**Order picking mobile robot: product brief**

**Who and why**
- A regional health service picks medical orders by hand in its central depots. Staff walk most of the day.
- They need a driverless robot that carries bins to a shelf, shows the order and waits while a worker fills them.
- 200 a year. Each delivery is tested against the figures below, and the depots' own technicians maintain the robots.

**Picking**
- Carry eight of the depots' open-front stacking bins: 373 × 194 × 150 mm, each with a hanging lip 120 mm wide at the back.
- Payload 100 kg, spread over the bins.
- All bins between 400 and 1,200 mm above the floor.
- A screen of at least 12 inches, read from where the bins are filled, and a hand scanner within reach.

**Driving**
- At least 1 m/s with full load; ramps to 5%.
- Turn round in a 1,000 mm aisle.
- Keep drive and brakes working where the floor is 8 mm high or low under any one wheel.
- Run an 8-hour shift; charge in under 3 hours.

**Size and mass**
- At most 650 mm wide, 800 mm long and 1,700 mm high, with everything fitted.
- At most 100 kg empty.

**Safety**
- Driverless truck rules to ISO 3691-4; people walk in the same aisles.
- Stop from full speed within 1.2 m, laden, also down a 5% ramp.
- Stay upright when someone pushes or pulls the screen with 100 N, empty or laden.
- One person can push a stopped robot out of the way.

**Environment and upkeep**
- Indoors, 5 to 40 °C, with cardboard dust.
- Battery, drive wheels and safety sensors are changed on site with hand tools.

**Design reasoning**

**What the brief asks of the running gear**

I budget 80 kg for the empty robot and size the running gear for 90 kg, so 190 kg laden. Starting up a 5% ramp at 0.5 m/s² takes 190 × (0.49 + 0.5 + 0.15 for rolling) = 217 N. The hard part is grip: the payload exceeds the robot's own weight, and the floor is uneven.

**1. Bins two wide and four high, screen above them**

One stack of eight would reach 490 + 7 × 146 + 150 = 1,662 mm, far over the 1,200 limit. Two stacks of four end at 1,078 mm and are 390 mm wide. The lowest bins stand in 3 mm pockets in an HDPE tray. Behind each tier, a notched steel rail on the column catches the bins' hanging lips. The 13.3 inch screen sits over the bins at 1,266 mm, leaning back 25°.

**2. Drive wheels in the middle**

With the driven axle 255 mm toward one end, the far bumper corner would sweep a 1,280 mm circle. With the axle in the middle it sweeps 2 × (354 + 61) = 830 mm, which fits the aisle.

**3. Grip that grows with the load**

- Drive wheels fixed to a rigid frame with four casters lose contact on an uneven floor.
- Sprung wheels press alike empty and laden. Set to the 278 N in all that suits the empty robot, they grip 0.6 × 278 = 167 N, less than the 217 N needed.
- So each side is a bogie: a 15 mm 6061 rocker with the drive wheel 150 mm ahead of its pivot and a caster 105 mm behind. With the caster trailing 28 mm, the wheel takes 133/283 = 47% of the pivot's load, whatever that load is.

The pivots lie 150 mm behind the axle and about 90 mm behind the middle of evenly filled bins, so the payload holds the nose down. The rockers swing 3.5° each way between rubber buffers.

**4. A nose that stands on one point**

Two nose casters bolted to the frame would make four supports, and one high spot would unload a drive wheel. A single middle caster gives three, but the empty robot would then tip at a sideways push of about 80 N on the screen. I put both casters on a beam that swings 2° about the robot's middle line. Up to the stop the body has three supports; beyond it the full caster width holds, and with the casters straight, tipping takes about 110 N at the screen's middle. At its upper edge, 1.36 m up, and with the nose casters swung 28 mm inward, it takes only about 80 × 9.81 × 0.152 / 1.36 = 88 N. The casters must therefore stand wider, or ballast be added low down.

With both casters at 600 N in braking, the beam's middle sees 600 N × 180 mm = 108 N·m. Its section, 25 × 44 less the 20 bore, has 7,300 mm³, so 15 MPa. The neck beside each caster's seat is only 19 mm deep and bends a little harder: 600 × 48 / 1,500 = 19 MPa. The pivot pins are 42CrMo4 in bronze bushes. Their blocks are dowelled to the pan, and 0.1 mm of play over 49 mm keeps a rocker's block within about 0.12° of square.

**5. Drive**

Each wheel needs 217 × 0.1 / 2 = 10.9 N·m. A 0.64 N·m servo with a 25:1 planetary reducer gives 0.64 × 25 × 0.94 = 15 N·m, and 3,000 / 25 = 120 rpm is 1.26 m/s. The reducer's bearings carry 2 kN against about 0.36 kN, so the wheel bolts straight to its output flange with no further shaft or bearing. The tilting load from side grip in turns is still to be confirmed with the reducer's supplier. A spring brake on each motor holds 32 N·m at the wheel, so the tyres set the stopping distance.

**6. Seeing people, and stopping**

- Two 2D lidars in opposite corners of a slot round the body watch all sides. A third scans ahead at 157 mm for legs and loaded pallets. It passes 13 mm over an empty Euro pallet, 144 mm high, so this lidar has to sit lower before release.
- A pressure-sensitive edge runs round the bumper.
- A person in a field makes the drives ramp down. A touched edge cuts torque and drops the brakes at once.
- Astern only the edge feels low objects, so reversing is held to 0.05 m/s. The robot normally turns instead.
- Four projectors draw red lines on the floor round the robot.

**7. Energy**

The estimated mean over a shift is 132 W. A 25.6 V, 50 Ah battery gives 1,280 × 0.9 / 132 = 8.7 h, and 20 A refills it in 2.5 h. Its 13 kg sit low at the bin end and balance the column.

**8. Frame and skin for 200 a year**

- Laser-cut and bent sheet: the 4 mm steel pan, 2 mm aluminium covers and most brackets. Changes need no tools, but every piece must unfold flat.
- Sawn 30 × 60 aluminium profile: posts and column uprights, whose slots take nuts anywhere.
- Milled 6061: pivot blocks and nose beam, where bores must be square to seats.
- Turned: pins, pillars and wheel rims.
- Vacuum-formed ABS: the upper band, with 3° draft.
- Printed nylon: hatch and scanner holster.
- Injection moulded, with 1° draft: charge bay and screen housing, both boxes with posts inside.
- Rubber moulded onto the rims: tyres.

**Bought parts**

Gearmotors, casters, bushes, buffers, battery, servo driver, contactors, safety controller, computer, router, lidars, cameras, screen, scanners, controls, bins and fasteners.

**Cables**

- Power leads lie in rubber-lined P-clips, light leads in stuck-on clips.
- The service cover's leads hang in a loop that lets the cover out 160 mm.
- Motor leads are clamped under the electronics plate and flex only below it.
- Column leads rise through one window and a strain-relief plate.

**Order of assembly**

1. Fit buffers and pivot blocks to the pan, then the finished bogies.
2. Add driver, contactors, battery tray and the loaded electronics plate.
3. Stand the posts, the nose pair on an 8 mm cross plate. Bring the nose beam up from below.
4. Fit low lidar, nose bulkhead and bumper, then wheels and guards.
5. Lower on the sensor slot with its frame plate; add band and tray.
6. Raise the slot's lidars from below and close their corners.
7. Build the open column aside, bolt it on, then plug in and fit its top, back and sides.
8. Slide in the battery, clamp it, stand the covers behind the bumper and test every stop.
9. Hook on the bins.

Screws through the ABS band and the screen housing have a dry nylon patch, since liquid threadlocker cracks these plastics.

**Service**

- Battery: service cover and clamp off.
- Drive wheel: robot propped up, side cover and wheel guard off.
- Slot lidar: end cover and corner plate off.
- Low lidar: nose propped up and nose cover off, as its screws are underneath.
- Propped up, the robot could slip or tip onto a technician. It needs a stand that locks to the pan; where it bears and how it holds against tipping have to be worked out and tested.

**Check against the brief**

The stand called for under Service is not yet in the model that follows, and holds up its release.

| Target | Verdict |
|---|---|
| Eight bins, 100 kg | Bins met; load to be tested |
| Bins 400–1,200 mm | Met: 490–1,078 |
| Screen and scanner | Screen met: 13.3 inch against 12, facing the bins' open side; the holster on the column is 580 mm in from the bumper there, so reach is to be tested, and the holster moved if it falls short |
| 1 m/s, 5% ramp | Met: 1.26 m/s; 15 N·m against 10.9 |
| 1,000 mm aisle | Met: 830 |
| 8 mm floor error | Met: at most 8/304, or 1.5° of the beam's 2° (2.6 mm left for build errors), and 8/227, or 2.0°, plus 0.2° of body pitch, of a rocker's 3.5° |
| 8 h, under 3 h | 8.7 h and 2.5 h when new; to be tested. A shift needs 132 × 8 / 0.9 = 1,173 Wh, so 8% of ageing uses up the margin: a larger battery or an age for changing it has to be settled |
| 650 × 800 × 1,700 | Met: 560 × 692 × 1,495, holster included |
| 100 kg empty | 80 kg budgeted, perhaps 90; to be weighed |
| ISO 3691-4 | Performance levels of the stop functions to be worked out; then to be tested |
| Stop in 1.2 m | About 0.6 m level, 0.9 m down the ramp on the brakes; slowing by the drives at 1 m/s² takes 0.8 m plus reaction on the level, and at least 0.9 m plus reaction down the ramp, where the tyres hold only about 0.9 m/s²; to be tested |
| 100 N at the screen | Missed empty: about 88 N at worst; evenly laden about 200 N; wider caster stance or low ballast to be designed, then tested |
| Pushed by one person | A held button frees the brakes, with the battery out from a plugged-in 24 V pack; effort to be tested |
| 5–40 °C, dust | Filtered fan; to be tested |
| Changed on site | Access met for battery and slot lidars; missed for drive wheels and low lidar, which can't be changed safely without the stand; the bumper's edge is glued on; changing all of these is to be tested |

Trade-offs:
- The body leans up to 2° before the beam meets its stop. With 50 kg all on one side, a drive wheel can fall to about 65 N in a hard braked turn. The robot could then swerve, so above 0.3 m/s the safety controller lets the wheels' speeds differ by 0.05 m/s at most. With the wheels 0.446 m apart, that is a bend of 1.26 × 0.446 / 0.05 = 11 m radius at full speed. Tighter bends are taken at 0.3 m/s, from which the brakes stop the robot in 0.3² / (2 × 0.9) + 0.3 × 0.04 = 0.06 m even down the ramp, against 0.9 m from full speed. This costs time on each round. The limits have to be tested with this load, and so do emergency stops on the straight, where the fuller side also brakes harder.
- A square 8 mm step under both nose casters needs about 617 × 0.78 = 480 N from standstill, more than the tyres grip. It must be taken rolling.
- The brake release draws on the battery's standby outlet, so with the battery out the brakes would stay shut. An inlet under the stop button on the column's left side therefore takes a portable 24 V pack, from which the brakes draw 2 × 0.3 = 0.6 A. Each depot has to keep such a pack, fused at 2 A, with its tools.

design.py (build123d, millimetres) builds the pieces and their assembly, and ends with product, the parts list, where each made piece names the folder of its shop programs. Its other words: bodies: what moves as one, the first standing still; joins: how the copies of a body hold; joints: a tree, each at 0 in the pose drawn; stops: copies that meet at the end of a range; couples: gears, screws, belts and cables; rolls: how it runs on the floor; cables: drawn only; order: each copy with the way it comes from, and how far; show: about six seconds of the product at work; along: threaded on before the wire is fixed; carries: the load of its use; yearly: how many are made in a year; spec: the ratings, loads, sizes and flows of such a product; drives: what moves each axis; tools: tool points with their payload. Part 1 of 4:

FILE: design.py
"""Order picking mobile robot: a differential drive base, eight stacking bins and a screen column."""

import math
from collections import defaultdict
from contextlib import contextmanager

from build123d import *


# x runs across the robot, y along it (the bins face -y, the column end leads), z up from the floor.
X, Y, Z = Vector(1, 0, 0), Vector(0, 1, 0), Vector(0, 0, 1)
SIDES = (1, -1)
LOW = (Align.CENTER, Align.CENTER, Align.MIN)
HIGH = (Align.CENTER, Align.CENTER, Align.MAX)


def four(x, y):
    return [(i * x, j * y) for j in SIDES for i in SIDES]


def ring(diameter, count, start=0):
    turns = [math.radians(start + 360 * k / count) for k in range(count)]
    return [(diameter / 2 * math.cos(a), diameter / 2 * math.sin(a)) for a in turns]


# Holes for metric screws and clinch parts
CLEAR = {3: 3.4, 4: 4.5, 5: 5.5, 6: 6.6, 8: 9}
PITCH = {3: 0.5, 4: 0.7, 5: 0.8, 6: 1, 8: 1.25}
SINK = {3: 6.9, 4: 9, 5: 11.3, 6: 13.5, 8: 18}  # ISO 10642 heads
CLINCH = {3: (4.2, 6.3, 1.5), 4: (5.4, 7.9, 2), 6: (8.7, 11, 4)}  # shank, body, height
PANEL_HOLE, PANEL_THREAD, PANEL_KEY = 22.3, 22, (3.2, 24.1)  # IEC 60947-5-1 controls, M22 x 1.5; the key notch's width, and the hole's height with it
GROMMET_HOLE, PLUG_HOLE = 12, 20  # the larger passes a moulded USB-A or RJ50 plug
DRAFT = 1  # on mouldings
STUD_FLANGE, STUD_HOLE = (1.5, 0.8), {3: 5.5, 4: 6.5}  # ISO 13918 PT: the flange over the thread, and its height

# Body
BODY_W, BODY_L, BODY_R = 510, 660, 45
SKIN = 2  # covers and column panels
INNER_X, INNER_Y = BODY_W / 2 - SKIN, BODY_L / 2 - SKIN
SHELL_Z, COVER_LIFT = 63, 13  # the covers stand on ledges behind the bumper and lift out of it
SKIRT_PLAY = 0.25  # inside the end covers
SLOT_Z, BAND_Z, BAND_TOP = 387, 430, 478
SEAM_Y, SEAM_GAP = 200, 1.2
SEAM_TO_SCREW, COVER_SCREW_Z = 26, 351
END_SCREW_Y, SIDE_COVER_SCREW_Y = SEAM_Y + SEAM_TO_SCREW, SEAM_Y - SEAM_TO_SCREW
BAND_WALL, BAND_EDGE = 3, 6
BAND_DRAFT = 3  # to leave the forming tool
BAND_WINDOW, BAND_HOLE = (280, 76), 8  # under the column
BUMPER_OUT, BUMPER_Z, BUMPER_TOP = 16, 34, 75
CARRIER_T, CARRIER_Z, CARRIER_TOP, CARRIER_PLAY = 5, 25, 74, 1
MOUNT_X, MOUNT_Y, MOUNT_Z, MOUNT_W, MOUNT_HOLES = 60, 136, 54, 48, [(-12, 0), (12, 0)]  # of the bumper
TAB_GAP, TAB_Z, TAB_TOP, FOAM, FOAM_Z = 4, 42, 90, (24, 10), 69  # the pan's tabs stand inside the bumper
SPACER_T = TAB_GAP + CARRIER_PLAY
RECESS_W, RECESS_H, RECESS_Z, RECESS_DEPTH, RECESS_T = 150, 83, 153.5, 22, 1.5
RECESS_STUDS = four(89, 25)
ISOLATOR_AT, BUTTON_AT = (10, 0), (-49, -16)
ISOLATOR_SCREWS = [(-26, 0), (26, 0)]
HATCH_W, HATCH_H, HATCH_Z, HATCH_GAP, HATCH_T, HATCH_R = 152, 87, 281.5, 1, 2.5, 2
FINGER_AT, FINGER_D, FINGER_DEPTH = (-60, -5), 20, 18
NECK_R, NECK_W, HATCH_RIB, HATCH_RIB_Y = (16, 22), 76, (3, 10), (-36, -12, 12, 36)
HINGE_X, HINGE_DEPTH, HINGE_PIN, HINGE_PLAY, HATCH_OPEN = 86, 10, (4, 100), 0.4, 95
BAY_LEFT, BAY_RIGHT, BAY_H, BAY_DEPTH, BAY_WALL = -80, 96, 91, 35, 3
BAY_STUDS = [(x, z) for x in (BAY_LEFT - 12, BAY_RIGHT + 12) for z in (-32, 32)]
CATCH_AT, SOCKET_AT, MAGNET = (-69, 22), (-10, 0), (6, 3)
FAN_Z, FAN_SIZE, FAN_T, GUARD_T, FAN_HOLES, FILTER_D = 234, 80, 25, 2, four(35.75, 35.75), 88  # 80 mm fan
CAMERA_SIZE, CAMERA_TILT, CAMERA_WINDOW, WINDOW_DROP = (90, 25, 25), 25, (120, 42), 7
PANE_T, PANE_LAP = 2, 5
CAMERA_STUDS, CAMERA_SCREW_X, CAMERA_SETBACK = [(-25, 50), (25, 50)], 22.5, 7
BASE_CAMERA_Z, COLUMN_CAMERA_Z = 312, 1290
BULKHEAD_W, BULKHEAD_GAP, BULKHEAD_Z, BULKHEAD_TOP, BULKHEAD_SCREW_Z = 204, 6, 184, 374, (204, 354)  # behind the nose cover
LOW_SCANNER_Y, LOW_SCAN_Z, SCAN_SLOT = 293, 157, (360, 26)  # the low lidar and its slot in the nose cover
HOOD_W, HOOD_GAP, HOOD_Z, HOOD_TOP, HOOD_SCREW_Z, HOOD_NOTCH = 372, 2, 116, 181, 140, (18, 10)  # round the low lidar

# Pan and frame
PAN_T, PAN_Z, PAN_W, RISER_Y, SHELF_END, FLOOR_END = 4, 36, 480, 183, 316, -174
FLOOR_Z = PAN_Z + PAN_T
TONGUE_W, TONGUE_Y, TONGUE_Z, TONGUE_LEAD_Z = 236, -70, 84, 60  # the battery's shelf, between the bogies' casters
CASTER_X, CASTER_Y, CASTER_H, CASTER_D, CASTER_TRAIL, CASTER_PLATE, CASTER_HOLES = 180, 255, 100, 75, 28, 76, four(28, 28)
SHELF_Z = CASTER_H + PAN_T
PROFILE_W, PROFILE_L, PORT_CORE, PORT_DEPTH = 30, 60, 6.8, 27
PORTS = (-PROFILE_W / 2, PROFILE_W / 2)
POST_X, POST_Y, FRONT_POST_Y = 120, 225, -115
POST_FACE = POST_Y + PROFILE_L / 2  # toward the nose
SHELF_W, CROSS_L, PAD_T = 274, 66, 8  # the shelf and the cross plate on it lie between the nose casters
PLUG_NOTCH, GROMMET_ROOM = (16, 16), 18  # in the cross plate
POST_Z = SHELF_Z + PAD_T
FRAME_T, FRAME_INSET = 6, 10
FRAME_TOP = BAND_TOP - BAND_WALL
FRAME_Z = FRAME_TOP - FRAME_T
SHIM_T = 5  # more than the sheet that the band is formed from
HARNESS_WINDOW = (150, 50)
PILLAR_D, PILLAR_L, PILLAR_THREAD = 12, 160, 15
PILLAR_TOP = FLOOR_Z + PILLAR_L
HANGERS = four(195, 205)

# Drive and suspension; x from the robot's middle
# Each side is a bogie: a rocker with the drive wheel ahead of its pivot and a caster behind it. The drive wheels so bear a fixed share of all weight, payload too.
# The body stands on three points: the nose beam's pivot, and the rockers' two, which lie behind the middle of any load in the bins.
WHEEL_D, WHEEL_W, WHEEL_X, RIM_D, RIM_BORE, WEB_T, DISH_R = 200, 50, 198, 176, 162, 8, 3
AXLE_Z = WHEEL_D / 2
SPOKE_HOLE, SPOKE_HOLES = 25, ring(120, 10)
GROOVE, GROOVES_Z = (4, 2), (12, 25, 38)  # width and depth: they key the tyre to its rim
RATIO, MOTOR_RPM, MOTOR_NM, EFFICIENCY = 25, 3000, 0.64, 0.94
REDUCER_L, MOTOR_L, BRAKE_L, ENCODER_L = 56, 72, 24, 14
REDUCER_PILOT, REDUCER_FLANGE, REDUCER_HOLES = 64, (86, 4), ring(79, 8, 22.5)  # size 64 flange reducer
OUTPUT_D, OUTPUT_OUT, OUTPUT_PILOT, OUTPUT_HOLES, OUTPUT_THREAD = 40, 19.5, 20, ring(31.5, 8), 8  # ISO 9409-1-31.5, M5
ROCKER_T, ROCKER_R, TAIL_H, BELLY = 15, 46, 28, (-165, 67)
ROCKER_X = CASTER_X - ROCKER_T / 2
HUB_X, SPIGOT_L = ROCKER_X + OUTPUT_OUT, 3
PIVOT_Y, PIVOT_Z, SWING = -150, 90, 3.5
TOE_FROM, TOE_TO, TOE_Z, TOE_H, BUFFER_Y = 80, 141, 82, 24, 125
PAD_SCREWS, PAD_THREAD = [(0, -26), (0, 0), (0, 26)], 19
SLIP, RUNNING = 0.02, 0.04  # on the shaft's diameter
WASHER_D, WASHER_T = 32, 3
PIN_D, PIN_PRESS, PIN_HEAD, PIN_THREAD = 16, 0.04, (24, 3), 16
BUSH_D, BUSH_L, BUSH_FLANGE = 20, 16, (24, 2)
BLOCK_T, BLOCK_FROM, BLOCK_TO, BLOCK_R = 36, -22, 67, 22  # along y, from the pivot
BLOCK_HOLES, BLOCK_THREAD = [(-10, 0), (10, 0)], 14
BLOCK_DOWELS, DOWEL, DOWEL_GRIP = [(0, 35), (0, -14)], (6, 16), 0.03
DOWEL_SEAT = 6.1  # the pan's reamed holes for the blocks' dowels
BLOCK_X = ROCKER_X - BUSH_FLANGE[1] - BLOCK_T / 2
PIN_FLOAT = 0.5
PIN_L = ROCKER_T + BLOCK_T + 2 * BUSH_FLANGE[1] + PIN_FLOAT
BRIDGE_SPAN, BRIDGE_W, BRIDGE_T, STOP_PILLAR_L = 40, 24, 6, 108
BRIDGE_Z = FLOOR_Z + STOP_PILLAR_L
BUFFER_D, BUFFER_L, BUFFER_STUD = 20, 25, 12
ARCH_X, ARCH_T, ARCH_HALF, ARCH_TOP, ARCH_SLOT, ARCH_FEET = 193, 1.5, 106, 214, (48, 134), four(225, 118)  # wheel guard

# Nose beam: it carries both nose casters and swings about the robot's middle line, so an uneven floor takes no weight off a drive wheel
BEAM_BACK, BEAM_T, BEAM_Z, BEAM_R, BEAM_SWING = 190, 25, 72, 22, 2
BEAM_END = CASTER_X + CASTER_PLATE / 2
BEAM_NECK, BEAM_SEAT_X, BEAM_BELLY, BEAM_ARM = (132, 85), 146, (126, 58), (156, 78)  # x and z: it passes under a post's screws and over a caster's sweep
BEAM_SCREWS = [(s * 16, BEAM_BACK + BEAM_T / 2 - CASTER_Y) for s in SIDES]  # from a caster's middle
BEAM_FIXTURE = [(s * 100, 0) for s in SIDES]  # holes by which it is held for milling
PAD_FROM = RISER_Y - 6  # each caster's pad reaches back over the pan's riser, whose edge is the beam's stop
RISER_TOP = round(CASTER_H - BEAM_END * math.sin(math.radians(BEAM_SWING)), 1)
BEAM_PIN_D, BEAM_PIN_HEAD = 20, (28, 3)
BEAM_BUSH_D, BEAM_BUSH_L, BEAM_BUSH_FLANGE = 24, 20, (28, 2)
BEAM_BLOCK_W, BEAM_BLOCK_T, BEAM_BLOCK_SIDE = 92, 40, 36
BEAM_BLOCK_HOLES, BEAM_BLOCK_THREAD, BEAM_BLOCK_DOWELS = four(36, 9), 20, [(s * 22, 0) for s in SIDES]
BEAM_BLOCK_Y = BEAM_BACK + BEAM_T + BEAM_BUSH_FLANGE[1] + BEAM_BLOCK_T / 2
BEAM_PIN_L = BEAM_T + BEAM_BLOCK_T + 2 * BEAM_BUSH_FLANGE[1] + PIN_FLOAT

# Battery and electrics
BATTERY, BATTERY_Y, BATTERY_TRAY_T, BATTERY_CLAMP_T, BATTERY_STOP_T = (196, 158, 245), -140, 1.5, 3, 4
TRAY_EAR_X, TRAY_SILL, CLAMP_H, CLAMP_DROP, CLAMP_LIP, BATTERY_PAD_X = 108, 10, 40, 2, 24, 60
BATTERY_GAP = TAB_GAP - SKIN  # a squeezed foam pad
BATTERY_Z = TONGUE_Z + BATTERY_TRAY_T
BATTERY_TOP = BATTERY_Z + BATTERY[2]
PLATE_SIZE, PLATE_Y, PLATE_T = (350, 212), 79, 3
PLATE_TOP = PILLAR_TOP + PLATE_T
PLATE_PILLARS = [(s * 160, y) for s in SIDES for y in (56, 166)]
EAR_T = 3  # mounting ears of bought units
DRIVER_AT, DRIVER_HOLES = (-45, 125), four(70, 35)
CONTACTORS_AT, CONTACTOR_HOLES = [(106, 125), (60, 125)], [(0, -36), (0, 36)]
RESISTORS_AT, RESISTOR_HOLES = {"braking": (-45, 54), "precharge": (83, 54)}, [(-40, 0), (40, 0)]
FUSE_Y, FUSE_Z, FUSE_HOLES = FRONT_POST_Y + PORTS[0], {"fuse": 325, "branches": 230}, [(-36, 0), (36, 0)]
ROUTER_AT, ROUTER_HOLES = (-112, 11), [(-56, 0), (56, 0)]
STRAP_AT = (0, -20)
EDGE_LEAD_AT = (90, 240)
COMPUTER_AT, COMPUTER_HOLES = (-80, 112), four(70, 40)
IMU_AT, IMU_HOLES = (-18, 0), [(-22, 0), (22, 0)]
RAIL_AT, RAIL_L, RAIL_HOLES = (80, 20), 130, [(-57, 0), (57, 0)]
BOARD_AT, BOARD_SIZE, BOARD_T, BOARD_HOLES, STANDOFF_L = (78, 126), (144, 104), 1.6, four(67, 47), 12
BOARD_Z = PILLAR_TOP + STANDOFF_L
INLET_PEGS = [(s * 6.2, -3.2) for s in SIDES]  # of the board's Molex Mega-Fit socket
CLIP_W, CLIP_WALL, CLIP_TAB, CLIP_HOLE, CLIP_REACH = 15, 2.5, 2, 6.5, 10  # rubber-lined P-clips, DIN 3016; the reach is from the bore's edge to the screw
LEAD_CLIP, LEAD_BORE, CLINCH_STUD = 19, 9, (4, 12)
LOOM_Z = 279  # the service cover's leads

# Sensor slot
LINER_INSET, LINER_R, LINER_T, LINER_Z, LINER_CUT = 40, 25, 1.5, 391, 55
LINER_X, LINER_Y = BODY_W / 2 - LINER_INSET, BODY_L / 2 - LINER_INSET
LINER_TABS = [(-90, -LINER_Y + 15), (90, -LINER_Y + 15), (LINER_X - 15, -120), (LINER_X - 15, 120)]
SLOT_WINDOW, SKIRT_HALF = (340, 518, 45), 160
SCANNER_AT, SCANNER_D, SCANNER_L, SCANNER_HOLES = (212, 287), 66, 72, ring(40, 3)
SCANNER_PLATE_T, SCANNER_EARS, SCANNER_DROP = 5, [(5, -40), (5, 40)], 42
NOTCH_AT, NOTCH_R, CORNER_SCREWS = (172, 247), 38, [(150, 272), (197, 225)]  # a lidar is let down through the slot's floor
PROJECTOR, PROJECTOR_OUT, PROJECTOR_Z, PROJECTOR_DIP, PROJECTOR_PIVOT = (16, 44), 12, 421, 45, 36
PROJECTOR_IN = PROJECTOR_PIVOT * math.cos(math.radians(PROJECTOR_DIP)) - PROJECTOR_OUT
PROJECTOR_RISE = PROJECTOR_Z - SLOT_Z + PROJECTOR_PIVOT * math.sin(math.radians(PROJECTOR_DIP))
PROJECTOR_FOOT = 24

# Tray and bins
TRAY_W, TRAY_FROM, TRAY_TO, TRAY_T, TRAY_R, TRAY_EDGE, TRAY_POCKET = 490, -320, 215, 15, 35, 4, 3
TRAY_SCREWS = [(s * 110, y) for s in SIDES for y in (-160, 80)]
BIN_W, BIN_L, BIN_H, BIN_FOOT, BIN_PITCH_X, BIN_Y, BIN_WALL, BIN_RIM = 194, 373, 150, 4, 196, 122, 2.5, 8
BIN_TOP_L, BIN_FLOOR_L, BIN_LIP = 342, 302, (34, 77)
BIN_FOOT_SIZE = (BIN_W - 2 * BIN_RIM - 2 * BIN_WALL - 1, BIN_FLOOR_L - 8)
BIN_FOOT_Y = -BIN_WALL - 0.5 - BIN_FOOT_SIZE[1] / 2
BIN_Z, BIN_PITCH_Z = BAND_TOP + TRAY_T - TRAY_POCKET, BIN_H - BIN_FOOT
BIN_COLOURS = {"Grey bin": "#3b3e4c", "Tan bin": "#c3a283", "Blue bin": "#0a74dc", "Yellow bin": "#ffb400"}
CARD, CARD_Z = (94, 0.5, 36), 41
HOOK_OUT, HOOK_DROP, HOOK_W = 20, 18, 120
BIN_RAIL_L, BIN_RAIL_T, BIN_RAIL_Z, BIN_PLAY, HORN_H = 344, 2, 105, 3, 9

# Column
COLUMN_W, COLUMN_FRONT, COLUMN_BACK, COLUMN_TOP = 354, 165, 320, 1410
COLUMN_Y, COLUMN_D, PANEL_X = (COLUMN_FRONT + COLUMN_BACK) / 2, COLUMN_BACK - COLUMN_FRONT, COLUMN_W / 2 - SKIN
FOOT_T, FOOT_LEDGE, TOP_T = 10, 2, 8
FOOT_Z = FRAME_TOP + SHIM_T
COLUMN_Z, UPRIGHT_TOP = FOOT_Z + FOOT_T, COLUMN_TOP - TOP_T
UPRIGHT_X, UPRIGHT_Y = 150, COLUMN_FRONT + SKIN + PROFILE_L / 2
UPRIGHT_PORTS = [(s * UPRIGHT_X, UPRIGHT_Y + port) for s in SIDES for port in PORTS]
RETURN, RETURN_SCREW, BACK_SCREW_X = 25, 16, 80  # folded edges of front and back
FRONT_SCREW_Z = [*(BIN_Z + BIN_RAIL_Z + k * BIN_PITCH_Z for k in range(len(BIN_COLOURS))), 1306, 1385]
SPLIT_Z, SPLIT_GAP = (763, 829), 4
UPPER_SCREW_Z, LOWER_SCREW_Z = (860, 1120, 1380), (520, 735)
SCREEN, SCREEN_Y, SCREEN_Z, SCREEN_TILT = (294, 165), 100, 1266, 25
SCREEN_CASE, SCREEN_WALL, SCREEN_T = (326, 198, 24), 3, 16
VESA, SCREEN_PORT, SCREEN_GROMMET = four(37.5, 37.5), 30, 40  # VESA 75
BRACKET_W, BRACKET_HALF, BRACKET_SCREW_X = 100, 55, 30
READER, READER_X, READER_DEPTH, READER_HOLES, READER_LEAD_Z = (56, 20, 22), -25, 10, (-18, 18), 1138
LIGHT, LIGHT_Z, LIGHT_OUT, LENS_EDGE = (166, 18), 1372, 7, 3
LIGHT_BASE, LIGHT_POCKET, LIGHT_STUD_X, LIGHT_HOLE = (196, 26, 6), (158, 12, 10), 91, 3.7
LIDAR_D, LIDAR_H, LIDAR_Y, PEDESTAL_D, PEDESTAL_H = 103, 72, 252, 108, 13
LIDAR_HOLES, LIDAR_DOWELS, DOWEL_PRESS, DOWEL_SLIP, LIDAR_PORT = ring(80, 3, 270), ring(80, 2), 3.97, 4.1, 24
SOUNDER_AT, SOUNDER_D, CORD_AT = (245, 1168), 60, (232, 1240)
HOLSTER_AT, HOLSTER_L, HOLSTER_WALL, HOLSTER_HOLES = (234, 1310), 112, 6, [(-26, 34), (26, 34)]
CORD_SLOT, CORD_FLARE = 20, 6  # in the holster's end
SIDE_STOP_AT, BACK_STOP_Z, ANTENNA_Z, RELEASE_Z = (246, 1170), 1170, 1080, 990
PACK_AT = (246, 984)  # the inlet for a portable pack, under the side's stop button
LANES = {name: 11 * (k - 5.5) for k, name in enumerate(("camera", "sounder", "scanner", "reader", "video", "antenna", "screen", "light", "lidar", "side stop", "back stop", "release"))}
ENTRY, ENTRY_SCREWS = (190, 64, 12), [(s * 86, POST_Y) for s in SIDES]


# ---------------------------------------------------------------- sections and features


def facing(point, normal, right=None):
    """A place whose z axis points along the normal."""
    return Location(Plane(origin=point, z_dir=normal, x_dir=right) if right else Plane(origin=point, z_dir=normal))


def outline(corners, radii=0):
    """A closed outline; radii: one for all corners, or one for each."""
    radii = radii if isinstance(radii, (list, tuple)) else [radii] * len(corners)
    with BuildSketch() as sketch:
        with BuildLine():
            Polyline(*corners, close=True)
        make_face()
        for corner, radius in zip(corners, radii):
            if radius:
                fillet(sketch.vertices().sort_by_distance(Vector(*corner))[0], radius)
    face = sketch.face()
    return face if face.normal_at().Z > 0 else -face


def folded(line, t, radii=None):
    """The section of sheet t thick along its middle line; the inside radii are t unless given."""
    points = [Vector(*p) for p in line]
    ways = [(b - a).normalized() for a, b in zip(points, points[1:])]
    radii = [0, *(radii or [t] * (len(points) - 2)), 0]
    corners, rounds = [], []
    for side in SIDES:
        rows = list(zip(points, [ways[0], *ways], [*ways, ways[-1]], radii))
        for point, before, after, radius in rows[::side]:
            corner = point + Z.cross(before + after) * (side * t / 2 / (1 + before.dot(after)))
            corners.append((corner.X, corner.Y))
            rounds.append(radius and radius + t * (side * before.cross(after).Z < 0))
    return outline(corners, rounds)


def rounded(w, h, r, at=(0, 0)):
    with BuildSketch() as sketch:
        with Locations(at):
            RectangleRounded(w, h, r) if r else Rectangle(w, h)
    return sketch.face()


def slot(length, width, at=(0, 0), angle=0):
    with BuildSketch() as sketch:
        with Locations(at):
            SlotOverall(length, width, rotation=angle)
    return sketch.face()


def discs(d, points):
    with BuildSketch() as sketch:
        with Locations(*points):
            Circle(d / 2)
    return sketch.sketch


def cut(shape, plane=Plane.XY, depth=None):
    """Cuts the shape, drawn on the plane, to a depth below it or right through the piece."""
    extrude(plane * shape, amount=depth or 2000, dir=-plane.z_dir, both=not depth, mode=Mode.SUBTRACT)


def drill(d, points, plane=Plane.XY, depth=None):
    cut(discs(d, points), plane, depth)


def lathe(profile, plane=Plane.XZ, axis=Axis.Z, mode=Mode.ADD):
    """Revolves a profile of (radius, height) corners."""
    revolve(plane * outline(profile), axis, mode=mode)


def tap(size, points, plane, depth):
    """Blind threads, each with its tapping hole three pitches deeper."""
    core, deep = (size - PITCH[size]) / 2, depth + 3 * PITCH[size]
    for point in points:
        down = Plane(plane.from_local_coords(point), plane.x_dir, plane.z_dir.cross(plane.x_dir))
        lathe([(0, 0), (size / 2, 0), (size / 2, depth), (core, depth), (core, deep), (0, deep + 0.36 * core)], down, Axis(down.origin, down.y_dir), Mode.SUBTRACT)


def dowel_hole(d, points, plane, depth):
    """Blind reamed holes that end in the drill's point."""
    for point in points:
        down = Plane(plane.from_local_coords(point), plane.x_dir, plane.z_dir.cross(plane.x_dir))
        lathe([(0, 0), (d / 2, 0), (d / 2, depth), (0, depth + 0.3 * d)], down, Axis(down.origin, down.y_dir), Mode.SUBTRACT)


def panel_holes(points, plane=Plane.XY):
    """For 22 mm controls, each with its key notch above."""
    width, height = PANEL_KEY
    for x, y in points:
        cut(discs(PANEL_HOLE, [(x, y)]) + rounded(width, height - PANEL_HOLE / 2, 0, (x, y + height / 2 - PANEL_HOLE / 4)), plane)


def countersink(size, points, plane, depth=None):
    for point in points:
        down = Plane(plane.from_local_coords(point), plane.x_dir, plane.z_dir.cross(plane.x_dir))
        lathe([(0, 0), (SINK[size] / 2, 0), (0, SINK[size] / 2)], down, Axis(down.origin, down.y_dir), Mode.SUBTRACT)
    drill(CLEAR[size], points, plane, depth)


def shifted(points, by):
    return [(x + by[0], y + by[1]) for x, y in points]


def both_ends(points):
    """The points, and the same turned half a turn about the robot's middle."""
    return [*points, *((-x, -y) for x, y in points)]


def level(z):
    return Plane.XY.offset(z)


UNDERSIDE = Plane((0, 0, 0), -X, -Z)


# ---------------------------------------------------------------- frame

BUFFERS = [(s * CASTER_X, BUFFER_Y) for s in SIDES]
BRIDGE_PILLARS = [(x + s * BRIDGE_SPAN / 2, y) for x, y in BUFFERS for s in SIDES]
BLOCK_SCREWS, PAN_DOWELS = ([p for s in SIDES for p in shifted(points, (s * BLOCK_X, PIVOT_Y))] for points in (BLOCK_HOLES, BLOCK_DOWELS))
FRONT_POSTS, REAR_POSTS = [(s * BLOCK_X, FRONT_POST_Y) for s in SIDES], [(s * POST_X, POST_Y) for s in SIDES]
FRONT_PORTS, REAR_PORTS = ([(x, y + port) for x, y in posts for port in PORTS] for posts in (FRONT_POSTS, REAR_POSTS))
TRAY_EARS = [(s * TRAY_EAR_X, BATTERY_Y) for s in SIDES]
SHELF_SCREWS, SHELF_DOWELS = (shifted(points, (0, BEAM_BLOCK_Y)) for points in (BEAM_BLOCK_HOLES, BEAM_BLOCK_DOWELS))
FLOOR_THREADS = [*shifted(DRIVER_HOLES, DRIVER_AT), *(p for at in CONTACTORS_AT for p in shifted(CONTACTOR_HOLES, at)), *(p for at in RESISTORS_AT.values() for p in shifted(RESISTOR_HOLES, at))]
LOW_SCANNER = facing((0, LOW_SCANNER_Y, SHELF_Z), -Z, -Y)  # it stands on its base, with its plug astern
LOW_SCANNER_SCREWS = [tuple((LOW_SCANNER * Pos(*p, 0)).position)[:2] for p in SCANNER_HOLES]
TAB_X, TAB_Y = BODY_W / 2 - TAB_GAP, BODY_L / 2 - TAB_GAP
MOUNTS = [  # of the bumper: on the outer faces of the pan's tabs, pointing out
    *(facing((s * TAB_X, end * MOUNT_Y, MOUNT_Z), X * s, Y) for s in SIDES for end in SIDES),
    *(facing((s * MOUNT_X, end * TAB_Y, MOUNT_Z), Y * end, X) for s in SIDES for end in SIDES),
]
CLAMP_FACE, STOP_FACE = (BATTERY_Y + end * (BATTERY[1] / 2 + BATTERY_GAP + t) for end, t in ((-1, BATTERY_CLAMP_T), (1, BATTERY_STOP_T)))
CLAMP_Z = BATTERY_TOP - CLAMP_DROP - CLAMP_H / 2
P_CLIPS = {  # for the power leads: what carries it, its bore, the point under its eye, the way out of that face, and the way to its screw
    "cover": ("cover", 18, (-165, -INNER_Y, LOOM_Z), Y, -Z),
    "loop": ("clamp", 18, (-40, CLAMP_FACE, LOOM_Z), -Y, Z),
    "poles": ("post", 18, (BLOCK_X, FRONT_POST_Y - PROFILE_L / 2, 369), -Y, -Z),
    "fuses": ("post", 15, (BLOCK_X, FRONT_POST_Y - PROFILE_L / 2, 260), -Y, -Z),
    "onward": ("post", 12, (BLOCK_X - PROFILE_W / 2, FRONT_POST_Y + PORTS[0], 228), -X, -Z),
    "gauge": ("post", 9, (BLOCK_X, FRONT_POST_Y + PROFILE_L / 2, 356), Y, -Z),
    "minus drop": ("stop", 7, (16, STOP_FACE, CLAMP_Z), Y, X),
    "minus": ("plate", 7, (16, 50, PILLAR_TOP), -Z, X),
    "plus": ("plate", 7, (112, 50, PILLAR_TOP), -Z, X),
    "right motor": ("plate", 12, (60, 60, PILLAR_TOP), -Z, X),
    "left motor": ("plate", 12, (-60, 60, PILLAR_TOP), -Z, -X),
    "supply": ("plate", 9, (166, -10, PLATE_TOP), Z, -X),
}
LEAD_CLIPS = {  # for the light leads: what it is stuck on, the point under its eye, the way out of that face, and the leads' way
    "edge floor": ("pan", (45, -48, FLOOR_Z), Z, X),
    "edge rise": ("stop", (82, STOP_FACE, CLAMP_Z), Y, Z),
    "driver drop": ("stop", (-1, STOP_FACE, CLAMP_Z), Y, Z),
    "driver": ("plate", (-1, 45, PILLAR_TOP), -Z, Y),
    "service lidar": ("left front post", (PROFILE_W / 2 - BLOCK_X, FRONT_POST_Y, 366), X, Y),
    "camera": ("left rear post", (PROFILE_W / 2 - POST_X, POST_Y, 333), X, Y),
    "nose lidar": ("right rear post", (POST_X + PROFILE_W / 2, POST_Y, 360), X, Z),
    "nose foot": ("right rear post", (POST_X - PROFILE_W / 2, POST_Y, 180), -X, Z),
    "nose head": ("right rear post", (POST_X - PROFILE_W / 2, POST_Y, 325), -X, Z),
    "projector 1": ("frame plate", (90, -120, FRAME_Z), -Z, Y),
    "projectors": ("frame plate", (143, 80, FRAME_Z), -Z, Y),
    "projector 3": ("frame plate", (88, 175, FRAME_Z), -Z, Y),
    "projector 4": ("frame plate", (-20, 35, FRAME_Z), -Z, X),
}


def clip_screws(carrier):
    """Where the P-clips on that piece are fastened: on its face, pointing out."""
    return [facing(Vector(at) + toward * (bore / 2 + CLIP_REACH), out, toward.cross(out)) for name, bore, at, out, toward in P_CLIPS.values() if name == carrier]


def make_pan():
    """Low floor for the drives, a shelf over the nose beam, a tongue for the battery, tabs for the bumper."""
    half = PAN_T / 2
    floor, shelf, tongue = FLOOR_Z - half, SHELF_Z - half, TONGUE_Z - half
    with BuildPart() as pan:
        extrude(Plane.YZ * folded([(FLOOR_END, floor), (RISER_Y, floor), (RISER_Y, shelf), (SHELF_END, shelf)], PAN_T), amount=PAN_W / 2, both=True)
        for s in SIDES:
            cut(rounded(SHELF_W, SHELF_Z, half, (s * SHELF_W, RISER_TOP + SHELF_Z / 2)), Plane.XZ)
        fillet([e for e in pan.edges().filter_by(Axis.Y) if abs(e.center().X) > PAN_W / 2 - 1 and e.center().Z > RISER_TOP - 1], 4)
        fillet([e for e in pan.edges().filter_by(Axis.Z) if e.center().Y > SHELF_END - 1], 30)
        cut(rounded(TONGUE_W + 2 * PAN_T, 2 * (TONGUE_Y + 2.5 * PAN_T - FLOOR_END), half, (0, FLOOR_END)))
        extrude(Plane.YZ * folded([(TONGUE_Y + 3 * PAN_T, floor), (TONGUE_Y, floor), (TONGUE_Y, tongue), (-SHELF_END, tongue)], PAN_T), amount=TONGUE_W / 2, both=True)
        fillet([e for e in pan.edges().filter_by(Axis.Z) if e.center().Y < 1 - SHELF_END], 10)
        for s, top in zip(SIDES, (shelf, tongue)):
            end_tab = [(s * SHELF_END, top), (s * (TAB_Y - half), top), (s * (TAB_Y - half), TAB_Z)]
            extrude(Plane.YZ * folded(end_tab, PAN_T), amount=MOUNT_X + 30, both=True)
            drill(GROMMET_HOLE, [(0, MOUNT_Z)], Plane.XZ.offset(half - s * (TAB_Y - half)), PAN_T)
            side_tab = [(s * PAN_W / 2, floor), (s * (TAB_X - half), floor), (s * (TAB_X - half), TAB_TOP)]
            for end in SIDES:
                extrude(Plane.XZ.offset(end * MOUNT_Y) * folded(side_tab, PAN_T), amount=MOUNT_W / 2, both=True)
            cut(rounded(2 * WHEEL_W, WHEEL_D - 10, 4, (s * (ARCH_X + ARCH_T + WHEEL_W), 0)))
        for mount in MOUNTS:
            drill(5, MOUNT_HOLES, Plane(mount), PAN_T)
        drill(CLEAR[6], [*BUFFERS, *BRIDGE_PILLARS, *PLATE_PILLARS, *BLOCK_SCREWS])
        drill(CLEAR[8], [*SHELF_SCREWS, *FRONT_PORTS, *REAR_PORTS])
        drill(DOWEL_SEAT, [*PAN_DOWELS, *SHELF_DOWELS])
        drill(5, TRAY_EARS)
        drill(4, [*FLOOR_THREADS, *ARCH_FEET, STRAP_AT])
        drill(CLEAR[4], LOW_SCANNER_SCREWS)
        drill(GROMMET_HOLE, [EDGE_LEAD_AT])
        drill(GROMMET_HOLE, [(0, TONGUE_LEAD_Z)], Plane.XZ.offset(half - TONGUE_Y), PAN_T)
    return pan.part


def make_cross_plate():
    """Takes the nose beam's load across to both posts, which the pan's sheet alone would not bear in a knock; notched for the low lidar's plug."""
    with BuildPart() as plate:
        extrude(rounded(SHELF_W, CROSS_L, 4, (0, POST_Y)), amount=PAD_T)
        cut(rounded(PLUG_NOTCH[0], 2 * PLUG_NOTCH[1], 6, (0, POST_Y + CROSS_L / 2)))
        drill(CLEAR[8], [*SHELF_SCREWS, *REAR_PORTS])
        drill(GROMMET_ROOM, [EDGE_LEAD_AT])
    return plate.part


def profile_section():
    """30 x 60 profile with six 8 mm slots: its outline and its middle void."""
    groove = [(-4.1, 0), (-4.1, 2.2), (-8.25, 2.2), (-8.25, 4.9), (-4.2, 9)]
    groove += [(-u, depth) for u, depth in groove[::-1]]
    w, l = PROFILE_W / 2, PROFILE_L / 2
    half = [(w - 1, -l), (w, 1 - l), *((w - depth, port + u) for port in PORTS for u, depth in groove), (w, l - 1), (w - 1, l), *((-u, l - depth) for u, depth in groove)]
    void = [(12.5, -4.5), (12.5, 4.5), (8.5, 4.5), (4.5, 7.5), (-4.5, 7.5), (-8.5, 4.5)]
    return both_ends(half), both_ends(void)


def profile_bar(length):
    outer, void = profile_section()
    ports = [(0, port) for port in PORTS]
    with BuildPart() as bar:
        extrude(outline(outer), amount=length)
        cut(outline(void))
        drill(PORT_CORE, ports)
        drill(8, ports, level(length), PORT_DEPTH)
        drill(8, ports, level(PORT_DEPTH), PORT_DEPTH)
    return bar.part


def make_post():
    return profile_bar(FRAME_Z - POST_Z)


def make_upright():
    return profile_bar(UPRIGHT_TOP - COLUMN_Z)


def tapped_rod(length):
    r = PILLAR_D / 2
    with BuildPart() as rod:
        lathe([(0, 0), (r - 0.5, 0), (r, 0.5), (r, length - 0.5), (r - 0.5, length), (0, length)])
        tap(6, [(0, 0)], level(length), PILLAR_THREAD)
        tap(6, [(0, 0)], Plane.YX, PILLAR_THREAD)
    return rod.part


def make_pillar():
    return tapped_rod(PILLAR_L)


def make_stop_pillar():
    return tapped_rod(STOP_PILLAR_L)


def make_hanger():
    return tapped_rod(FRAME_Z - SLOT_Z)


SCANNER_SITES = [Rot(0, 0, turn) * Pos(*SCANNER_AT, FRAME_Z) * Rot(0, 0, 225) for turn in (0, 180)]
SCANNER_SCREWS = [tuple((site * Pos(*p, 0)).position)[:2] for site in SCANNER_SITES for p in SCANNER_EARS]


def make_frame_plate():
    """Carries tray and column on the posts; the sensor slot hangs under it."""
    with BuildPart() as plate:
        extrude(rounded(BODY_W - 2 * FRAME_INSET, BODY_L - 2 * FRAME_INSET, BODY_R - FRAME_INSET), amount=FRAME_T)
        cut(rounded(*HARNESS_WINDOW, 20, (0, POST_Y)))
        for y in (-130, -20, 90):
            cut(rounded(150, 80, 20, (0, y)))
        countersink(8, FRONT_PORTS, level(FRAME_T))
        countersink(6, HANGERS, level(FRAME_T))
        drill(4, SCANNER_SCREWS)
        drill(CLEAR[8], REAR_PORTS)
        drill(CLINCH[6][0], TRAY_SCREWS)
    return plate.part


def make_shim():
    """Takes the column's bolts past the plastic band."""
    with BuildPart() as shim:
        extrude(rounded(PROFILE_W, PROFILE_L, 4), amount=SHIM_T)
        drill(CLEAR[8], [(0, port) for port in PORTS])
    return shim.part


def make_battery_tray():
    """Walls on three sides, a low sill toward the service cover, and an ear at each end."""
    t, middle = BATTERY_TRAY_T, BATTERY_TRAY_T / 2
    end, wall = (size / 2 + t + middle for size in BATTERY[:2])
    with BuildPart() as tray:
        extrude(Plane.YZ * folded([(-wall, TRAY_SILL), (-wall, middle), (wall, middle), (wall, 25)], t), amount=BATTERY[0] / 2 - 2 * t, both=True)
        for s in SIDES:
            extrude(Plane.XZ.offset(s * 38) * folded([(-end, 20), (-end, middle), (end, middle), (end, 20)], t), amount=18, both=True)
        extrude(rounded(2 * TRAY_EAR_X + 18, 30, 4), amount=t)
        drill(CLEAR[5], [(s * TRAY_EAR_X, 0) for s in SIDES])
    return tray.part


CLAMP_SCREWS = [(s * BLOCK_X, CLAMP_Z - BATTERY_TOP) for s in SIDES]


def battery_strap(end, t, carrier):
    """Reaches from post to post round one end of the battery; the origin is the middle of the battery's top."""
    cheek, face, foot = BATTERY[0] / 2 + 1.5 * t, end * (BATTERY[1] / 2 + BATTERY_GAP + t / 2), FRONT_POST_Y - BATTERY_Y + end * (PROFILE_L + t) / 2
    hat = [(BLOCK_X + PROFILE_W / 2, foot), (cheek, foot), (cheek, face)]
    with BuildPart() as strap:
        extrude(level(-CLAMP_DROP) * folded(hat + [(-x, y) for x, y in hat[::-1]], t), amount=CLAMP_H, dir=-Z)
        drill(CLEAR[5], CLAMP_SCREWS, Plane.XZ)
        drill(CLINCH_STUD[0], [(at.position.X, at.position.Z - BATTERY_TOP) for at in clip_screws(carrier)], Plane.XZ)
    return strap.part


def make_battery_clamp():
    """Holds the battery against its stop, and its lip holds it down, all on foam."""
    t = BATTERY_CLAMP_T
    face, lip = CLAMP_FACE - BATTERY_Y + t / 2, BATTERY_GAP + t / 2
    with BuildPart() as clamp:
        add(battery_strap(-1, t, "clamp"))
        extrude(Plane.YZ * folded([(face, -10), (face, lip), (face + CLAMP_LIP, lip)], t), amount=BATTERY[0] / 2 - 8, both=True)
    return clamp.part


def make_battery_stop():
    """Takes the battery's top to the posts when the robot runs into something; it stays on when the battery is changed."""
    return battery_strap(1, BATTERY_STOP_T, "stop")


PLATE_NUTS = [*shifted(COMPUTER_HOLES, COMPUTER_AT), *shifted(ROUTER_HOLES, ROUTER_AT), *shifted(IMU_HOLES, IMU_AT), *shifted(RAIL_HOLES, RAIL_AT)]


def make_electronics_plate():
    with BuildPart() as plate:
        extrude(rounded(*PLATE_SIZE, 8, (0, PLATE_Y)), amount=PLATE_T)
        drill(CLEAR[6], PLATE_PILLARS)
        drill(CLINCH[4][0], PLATE_NUTS)
        drill(CLINCH[3][0], shifted(BOARD_HOLES, BOARD_AT))
        drill(CLINCH_STUD[0], [tuple(at.position)[:2] for at in clip_screws("plate")])
    return plate.part


def make_power_board():
    with BuildPart() as board:
        extrude(rounded(*BOARD_SIZE, 0), amount=BOARD_T)
        drill(3.2, BOARD_HOLES)
        drill(3, shifted(INLET_PEGS, BOARD_PLUGS["supply"]))
    return board.part


# ---------------------------------------------------------------- drive and suspension


def tangent(r, point, turn):
    """Where a line from the point touches a circle round the origin."""
    return point.normalized().rotate(Axis.Z, turn * math.degrees(math.acos(r / point.length))) * r


PIVOT = (PIVOT_Y, PIVOT_Z - AXLE_Z)
ROCKER_SOLE = Plane((-CASTER_Y, CASTER_H + PAD_T - AXLE_Z, ROCKER_T / 2), -Z, -Y)


def rocker_outline():
    """The axle is at the origin, the toe for the buffers on +x, pivot and caster on -x."""
    toe, sole, end = TOE_Z - AXLE_Z, ROCKER_SOLE.origin.Y, -CASTER_Y - CASTER_PLATE / 2
    upper_neck, lower_neck = Vector(TOE_FROM, toe + TOE_H), Vector(TOE_FROM, toe)
    tail, heel, belly = Vector(end, sole + TAIL_H), Vector(end + CASTER_PLATE + 10, sole), Vector(BELLY[0], BELLY[1] - AXLE_Z)
    upper = [tangent(ROCKER_R, upper_neck, 1), tangent(ROCKER_R, tail, -1)]
    lower = [tangent(ROCKER_R, belly, 1), tangent(ROCKER_R, lower_neck, -1)]
    tips = [Vector(TOE_TO, toe), Vector(TOE_TO, toe + TOE_H)]
    with BuildSketch() as sketch:
        with BuildLine():
            Polyline(lower[1], lower_neck, *tips, upper_neck, upper[0])
            RadiusArc(*upper, -ROCKER_R)
            Polyline(upper[1], tail, (end, sole), heel, belly, lower[0])
            RadiusArc(*lower, -ROCKER_R)
        make_face()
        for corners, radius in (((upper_neck, lower_neck, belly), 40), ((heel,), 20), ((*tips, tail), 4)):
            fillet([sketch.vertices().sort_by_distance(corner)[0] for corner in corners], radius)
    return sketch.face()


def lead_in(d, z, into, at=(0, 0)):
    """A 0.5 mm chamfer at a bore's mouth."""
    plane = Plane((*at, 0), X, -Y)
    lathe([(0, z), (d / 2 + 0.5, z), (d / 2, z + into * 0.5), (0, z + into * 0.5)], plane, Axis((*at, 0), Z), Mode.SUBTRACT)


def make_rocker():
    """Alike on both sides of the robot."""
    with BuildPart() as rocker:
        extrude(rocker_outline(), amount=ROCKER_T, dir=Z)
        for d, at in ((REDUCER_PILOT, (0, 0)), (PIN_D, PIVOT)):
            drill(d, [at])
            lead_in(d, 0, 1, at)
            lead_in(d, ROCKER_T, -1, at)
        drill(4, REDUCER_HOLES)
        tap(6, PAD_SCREWS, ROCKER_SOLE, PAD_THREAD)
    return rocker.part


def make_bogie_pad():
    """Joins a caster to the rocker's sole; the caster's bolts pass beside the rocker."""
    with BuildPart() as pad:
        extrude(rounded(CASTER_PLATE, CASTER_PLATE, 6), amount=PAD_T)
        drill(CLEAR[8], CASTER_HOLES)
        countersink(6, PAD_SCREWS, UNDERSIDE)
    return pad.part

def block_outline():
    """The pivot is at the origin, the foot on -y; a post stands on its flat top."""
    foot, top = FLOOR_Z - PIVOT_Z, POST_Z - PIVOT_Z
    return outline([(BLOCK_FROM, foot), (BLOCK_TO, foot), (BLOCK_TO, top), (BLOCK_FROM, top)], [0, 0, 0, BLOCK_R])


BLOCK_SOLE = Plane((0, FLOOR_Z - PIVOT_Z, BLOCK_T / 2), -Z, -Y)
BLOCK_PORTS, DOWEL_DEPTH = [(0, FRONT_POST_Y + port - PIVOT_Y) for port in PORTS], DOWEL[1] - PAN_T + 2


def make_pivot_block():
    with BuildPart() as block:
        extrude(block_outline(), amount=BLOCK_T, dir=Z)
        drill(BUSH_D, [(0, 0)])
        lead_in(BUSH_D, 0, 1)
        lead_in(BUSH_D, BLOCK_T, -1)
        tap(6, BLOCK_HOLES, BLOCK_SOLE, BLOCK_THREAD)
        dowel_hole(DOWEL[0] - DOWEL_GRIP, BLOCK_DOWELS, BLOCK_SOLE, DOWEL_DEPTH)
        drill(CLEAR[8], BLOCK_PORTS, BLOCK_SOLE)
    return block.part


def pin_profile(d, length, seat, head):
    """From the small end to the head: running seat, then press seat."""
    run, press, rim = (d - RUNNING) / 2, (d + PIN_PRESS) / 2, head[0] / 2
    return [(run - 0.8, length), (run, length - 0.8), (run, seat), (press, seat - 0.5), (press, 0), (rim - 0.5, 0), (rim, -0.5), (rim, -head[1])]


def headed_pin(d, length, seat, head):
    with BuildPart() as pin:
        lathe([(0, length), *pin_profile(d, length, seat, head), (0, -head[1])])
        tap(6, [(0, 0)], level(length), PIN_THREAD)
    return pin.part


def make_pivot_pin():
    return headed_pin(PIN_D, PIN_L, ROCKER_T, PIN_HEAD)


def make_beam_pin():
    return headed_pin(BEAM_PIN_D, BEAM_PIN_L, BEAM_T, BEAM_PIN_HEAD)


BEAM_SEATS, BEAM_THREADS = Plane((0, CASTER_H - BEAM_Z, BEAM_T / 2), X, Y), [(s * CASTER_X + x, 0) for s in SIDES for x, _ in BEAM_SCREWS]


def beam_outline():
    """The pivot is at the origin, and a seat for a caster's pad on +y at each end."""
    half = [(BEAM_R, BEAM_Z - BEAM_R), BEAM_BELLY, BEAM_ARM, (BEAM_END, BEAM_ARM[1]), (BEAM_END, CASTER_H), (BEAM_SEAT_X, CASTER_H), BEAM_NECK, (BEAM_R, BEAM_Z + BEAM_R)]
    radii = [40, 20, 10, 2, 2, 2, 10, 40]
    return outline(shifted(half + [(-x, z) for x, z in half[::-1]], (0, -BEAM_Z)), radii + radii[::-1])


def make_nose_beam():
    with BuildPart() as beam:
        extrude(beam_outline(), amount=BEAM_T, dir=Z)
        drill(BEAM_PIN_D, [(0, 0)])
        lead_in(BEAM_PIN_D, 0, 1)
        lead_in(BEAM_PIN_D, BEAM_T, -1)
        drill(CLEAR[6], BEAM_FIXTURE)
        drill(8, BEAM_THREADS, BEAM_SEATS)
    return beam.part


def make_caster_pad():
    """Joins a nose caster, which is under the origin, to the beam's seat behind it; its tail comes down on the pan's riser."""
    tail, front = PAD_FROM - CASTER_Y, CASTER_PLATE / 2
    with BuildPart() as pad:
        extrude(rounded(CASTER_PLATE, front - tail, 4, (0, (front + tail) / 2)), amount=PAD_T)
        drill(CLEAR[8], CASTER_HOLES)
        countersink(8, BEAM_SCREWS, level(PAD_T))
    return pad.part


BEAM_BLOCK_TOP = Plane((0, CASTER_H - BEAM_Z, BEAM_BLOCK_T / 2), X, Y)


def beam_block_outline():
    """The pivot is at the origin; its flat top, on +y, lies under the pan's shelf."""
    top = CASTER_H - BEAM_Z
    half = [(BLOCK_R, -BLOCK_R), (BEAM_BLOCK_W / 2, top - BEAM_BLOCK_SIDE), (BEAM_BLOCK_W / 2, top)]
    return outline(half + [(-x, y) for x, y in half[::-1]], [10, 10, 0, 0, 10, 10])


def make_beam_block():
    with BuildPart() as block:
        extrude(beam_block_outline(), amount=BEAM_BLOCK_T, dir=Z)
        drill(BEAM_BUSH_D, [(0, 0)])
        lead_in(BEAM_BUSH_D, 0, 1)
        lead_in(BEAM_BUSH_D, BEAM_BLOCK_T, -1)
        tap(8, BEAM_BLOCK_HOLES, BEAM_BLOCK_TOP, BEAM_BLOCK_THREAD)
        dowel_hole(DOWEL[0] - DOWEL_GRIP, BEAM_BLOCK_DOWELS, BEAM_BLOCK_TOP, DOWEL_DEPTH)
    return block.part


def hub_profile():
    """From the spigot's end to the web: it is centred in the reducer's output flange and bolted to it."""
    spigot, boss, seat = (OUTPUT_PILOT - SLIP) / 2, OUTPUT_D / 2, HUB_X - WHEEL_X
    return [(spigot - 0.5, seat - SPIGOT_L), (spigot, seat - SPIGOT_L + 0.5), (spigot, seat), (boss, seat), (boss, 0)]


def tyre_seat():
    """The rim's outside, with its grooves."""
    r, (width, depth) = RIM_D / 2, GROOVE
    grooves = [[(r, z - width / 2), (r - depth, z - width / 2), (r - depth, z + width / 2), (r, z + width / 2)] for z in GROOVES_Z]
    return [(r, 0), *(corner for groove in grooves for corner in groove), (r, WHEEL_W)]


def make_wheel_rim():
    """The straight knurl between the grooves, which keys the tyre against creeping round, is drawn plain"""
    dish, hub = RIM_BORE / 2, hub_profile()
    corners = [(0, hub[0][1]), *hub, *tyre_seat(), (dish + 1, WHEEL_W), (dish, WHEEL_W - 1), (dish, WEB_T), (0, WEB_T)]
    with BuildPart() as rim:
        revolve(Plane.XZ * outline(corners, [DISH_R * (corner == (dish, WEB_T)) for corner in corners]), Axis.Z)
        drill(SPOKE_HOLE, SPOKE_HOLES)
        drill(CLEAR[5], OUTPUT_HOLES)
    return rim.part


def make_tyre():
    seat = tyre_seat()
    with BuildPart() as tyre:
        revolve(Plane.XZ * outline([(WHEEL_D / 2, 0), (WHEEL_D / 2, WHEEL_W), *seat[::-1]], [5, 5, *[0] * len(seat)]), Axis.Z)
    return tyre.part


def make_wheel_guard():
    """Shuts the right wheel off from the electrics; turned about, it fits the left."""
    t, half = ARCH_T, ARCH_T / 2
    wall, side, top, low = ARCH_X + half, ARCH_HALF + half, ARCH_TOP - half, FLOOR_Z + 4
    foot_x, foot_y = ARCH_FEET[0]
    with BuildPart() as guard:
        extrude(Plane.XZ * folded([(wall, FLOOR_Z + 0.5), (wall, top), (TAB_X, top)], t), amount=ARCH_HALF - 2 * t, both=True)
        extrude(level(low) * folded([(TAB_X, -side), (wall, -side), (wall, side), (TAB_X, side)], t), amount=ARCH_TOP - 3 * t - low, dir=Z)
        for s in SIDES:
            extrude(Plane.YZ.offset(foot_x) * folded([(s * side, low + 5), (s * side, FLOOR_Z + half), (s * (foot_y + 8), FLOOR_Z + half)], t), amount=12, both=True)
        cut(slot(2 * (ARCH_SLOT[1] - PAN_Z), ARCH_SLOT[0], (0, PAN_Z), 90), Plane.YZ)
        drill(CLEAR[4], [p for p in ARCH_FEET if p[0] > 0], level(low), 5)
    return guard.part


def make_end_washer():
    with BuildPart() as washer:
        Cylinder(WASHER_D / 2, WASHER_T, align=LOW)
        drill(CLEAR[6], [(0, 0)])
    return washer.part


def make_bridge():
    with BuildPart() as bridge:
        extrude(slot(BRIDGE_SPAN + BRIDGE_W, BRIDGE_W), amount=BRIDGE_T)
        drill(CLEAR[6], [(k * BRIDGE_SPAN / 2, 0) for k in (-1, 0, 1)])
    return bridge.part


# ---------------------------------------------------------------- sensor slot, band and tray

PROJECTOR_SITES = [Rot(0, 0, 90 * k) * Pos(0, PROJECTOR_IN - (LINER_Y, LINER_X)[k % 2], SLOT_Z) for k in range(4)]
PROJECTOR_FEET = [tuple((site * Pos(PROJECTOR_FOOT, 0, 0)).position)[:2] for site in PROJECTOR_SITES]


FLOOR_X, FLOOR_Y, FLOOR_R = INNER_X - 2 * SKIN - 1, INNER_Y - 2 * SKIN - 1, BODY_R - 3 * SKIN - 1
SKIRT_X = INNER_X - SKIRT_PLAY
SKIRT_NUTS_Y = [s * y for y in (END_SCREW_Y, SIDE_COVER_SCREW_Y) for s in SIDES]


def make_slot_floor():
    """Black floor of the slot; the covers are screwed to its skirts."""
    middle = -SKIN / 2
    with BuildPart() as floor:
        extrude(rounded(2 * FLOOR_X, 2 * FLOOR_Y, FLOOR_R), amount=-SKIN)
        for s in SIDES:
            side, end = s * (SKIRT_X + middle), s * (INNER_Y - SKIRT_PLAY + middle)
            extrude(Plane.XZ * folded([(side - s * 20, middle), (side, middle), (side, COVER_SCREW_Z - SLOT_Z - 12)], SKIN), amount=END_SCREW_Y + 14, both=True)
            extrude(Plane.YZ * folded([(end - s * 20, middle), (end, middle), (end, -20)], SKIN), amount=SKIRT_HALF, both=True)
            cut(rounded(4 * NOTCH_R, 4 * NOTCH_R, NOTCH_R, tuple(s * (edge + 2 * NOTCH_R) for edge in NOTCH_AT)))
        cut(rounded(*SLOT_WINDOW))
        drill(CLEAR[6], HANGERS)
        drill(CLINCH[4][0], [*both_ends(LINER_TABS), *both_ends(CORNER_SCREWS), *PROJECTOR_FEET])
        drill(CLINCH[4][0], [(y, COVER_SCREW_Z - SLOT_Z) for y in SKIRT_NUTS_Y], Plane.YZ)
    return floor.part


def make_corner_plate():
    """Shuts the floor's notch under a lidar, from below."""
    (left, high), (right, low), lap = *CORNER_SCREWS, 10
    with BuildPart() as plate:
        extrude(outline([(FLOOR_X, FLOOR_Y), (left - lap, FLOOR_Y), (left - lap, high - lap / 2), (right - lap / 2, low - lap), (FLOOR_X, low - lap)], [FLOOR_R, 3, 6, 6, 3]), amount=SKIN)
        drill(CLEAR[4], CORNER_SCREWS)
    return plate.part


def make_lidar_bracket():
    """Is screwed to a 2D lidar first, and then from below to the frame plate, by its ears."""
    ear_x, ear_y = SCANNER_EARS[1]
    half = [(30, 18), (ear_x + 5, ear_y + 7), (ear_x - 6, ear_y + 7), (-24, 18)]
    with BuildPart() as bracket:
        extrude(outline(half + [(x, -y) for x, y in half[::-1]], 6), amount=SCANNER_PLATE_T)
        countersink(4, SCANNER_HOLES, level(SCANNER_PLATE_T))
        drill(CLEAR[4], SCANNER_EARS)
    return bracket.part


def make_liner():
    """Half of the slot's pale wall, cut back at one corner for a lidar."""
    half = LINER_T / 2
    x, y, low, top = LINER_X - half, LINER_Y - half, LINER_Z - SLOT_Z, FRAME_Z - SLOT_Z - 0.5
    with BuildPart() as liner:
        wall = [(2 - x, LINER_CUT - y - 2), (LINER_CUT - x, -y), (x, -y), (x, y - LINER_CUT)]
        extrude(level(low) * folded(wall, LINER_T, [LINER_T, LINER_R]), amount=top - low)
        for u, v in LINER_TABS:
            if v < -LINER_X:
                extrude(Plane.YZ.offset(u) * folded([(-y, low + 5), (-y, half), (v + 9, half)], LINER_T), amount=12, both=True)
            else:
                extrude(Plane.XZ.offset(-v) * folded([(x, low + 5), (x, half), (u - 9, half)], LINER_T), amount=12, both=True)
        drill(CLEAR[4], LINER_TABS)
        window = rounded(PROJECTOR[0] + 4, 2 * PROJECTOR_RISE + 8, 3)
        cut(window, Plane.XZ.offset(LINER_Y), 5)
        cut(window, Plane.YZ.offset(LINER_X), 5)
        cut(rounded(20, 2 * (top - low - 7), 3, (0, top)), Plane((-SCANNER_AT[0], -SCANNER_AT[1], 0), (1, -1, 0), (-1, -1, 0)), SCANNER_D)
    return liner.part


def make_projector_bracket():
    wall = PROJECTOR[0] / 2 + SKIN / 2
    with BuildPart() as bracket:
        extrude(Plane.XZ * folded([(wall, PROJECTOR_RISE + 9), (wall, SKIN / 2), (PROJECTOR_FOOT + 9, SKIN / 2)], SKIN), amount=10, both=True)
        drill(CLEAR[4], [(PROJECTOR_FOOT, 0)])
        drill(CLEAR[4], [(0, PROJECTOR_RISE)], Plane.YZ)
    return bracket.part


def band_body(inset):
    """The band's outside, or with the wall as inset, the tool that it is formed over."""
    with BuildPart() as body:
        extrude(rounded(BODY_W - 2 * inset, BODY_L - 2 * inset, BODY_R - inset), amount=BAND_TOP - BAND_Z - inset, taper=BAND_DRAFT)
        fillet(body.edges().group_by(Axis.Z)[-1], BAND_EDGE - inset)
    return body.part


def make_band():
    with BuildPart() as band:
        add(band_body(0))
        add(band_body(BAND_WALL), mode=Mode.SUBTRACT)
        cut(rounded(*BAND_WINDOW, 6, (0, POST_Y)))
        drill(BAND_HOLE, TRAY_SCREWS)
    return band.part


def tray_outline():
    w, notch, back = TRAY_W / 2, COLUMN_W / 2 + FOOT_LEDGE + 2, COLUMN_FRONT - FOOT_LEDGE - 2
    half = [(w, TRAY_FROM), (w, TRAY_TO), (notch, TRAY_TO), (notch, back)]
    radii = [TRAY_R, 20, 8, 8]
    return outline(half + [(-x, y) for x, y in half[::-1]], radii + radii[::-1])


def tray_pockets():
    return [rounded(BIN_FOOT_SIZE[0] + BIN_PLAY, BIN_FOOT_SIZE[1] + BIN_PLAY, 10, (s * BIN_PITCH_X / 2, BIN_Y + BIN_FOOT_Y)) for s in SIDES]


def make_tray():
    with BuildPart() as tray:
        extrude(tray_outline(), amount=TRAY_T)
        fillet(tray.edges().group_by(Axis.Z)[-1], TRAY_EDGE)
        for pocket in tray_pockets():  # the feet of the lowest bins
            cut(pocket, level(TRAY_T), TRAY_POCKET)
        countersink(6, TRAY_SCREWS, level(TRAY_T - TRAY_POCKET))
    return tray.part


# ---------------------------------------------------------------- covers and bumper

COVER_FACE = Plane.XZ.offset(BODY_L / 2)


def wrap(out, t, left, right):
    """The plan of a strip round the bin end, its inside `out` beyond the body's outline, its legs ending at y = left and y = right."""
    x, y = BODY_W / 2 + out + t / 2, BODY_L / 2 + out + t / 2
    return folded([(-x, left), (-x, -y), (x, -y), (x, right)], t, [BODY_R + out] * 2)


def end_cover():
    with BuildPart() as cover:
        extrude(level(SHELL_Z) * wrap(-SKIN, SKIN, *[-SEAM_Y - SEAM_GAP / 2] * 2), amount=SLOT_Z - SHELL_Z)
        drill(CLEAR[5], [(-END_SCREW_Y, COVER_SCREW_Z)], Plane.YZ)
    return cover.part


def make_service_cover():
    """At the bin end, with the control recess and the charge hatch."""
    with BuildPart() as cover:
        add(end_cover())
        cut(rounded(RECESS_W, RECESS_H, 4, (0, RECESS_Z)), COVER_FACE)
        cut(rounded(HATCH_W, HATCH_H, HATCH_R, (0, HATCH_Z)), COVER_FACE)
    return cover.part
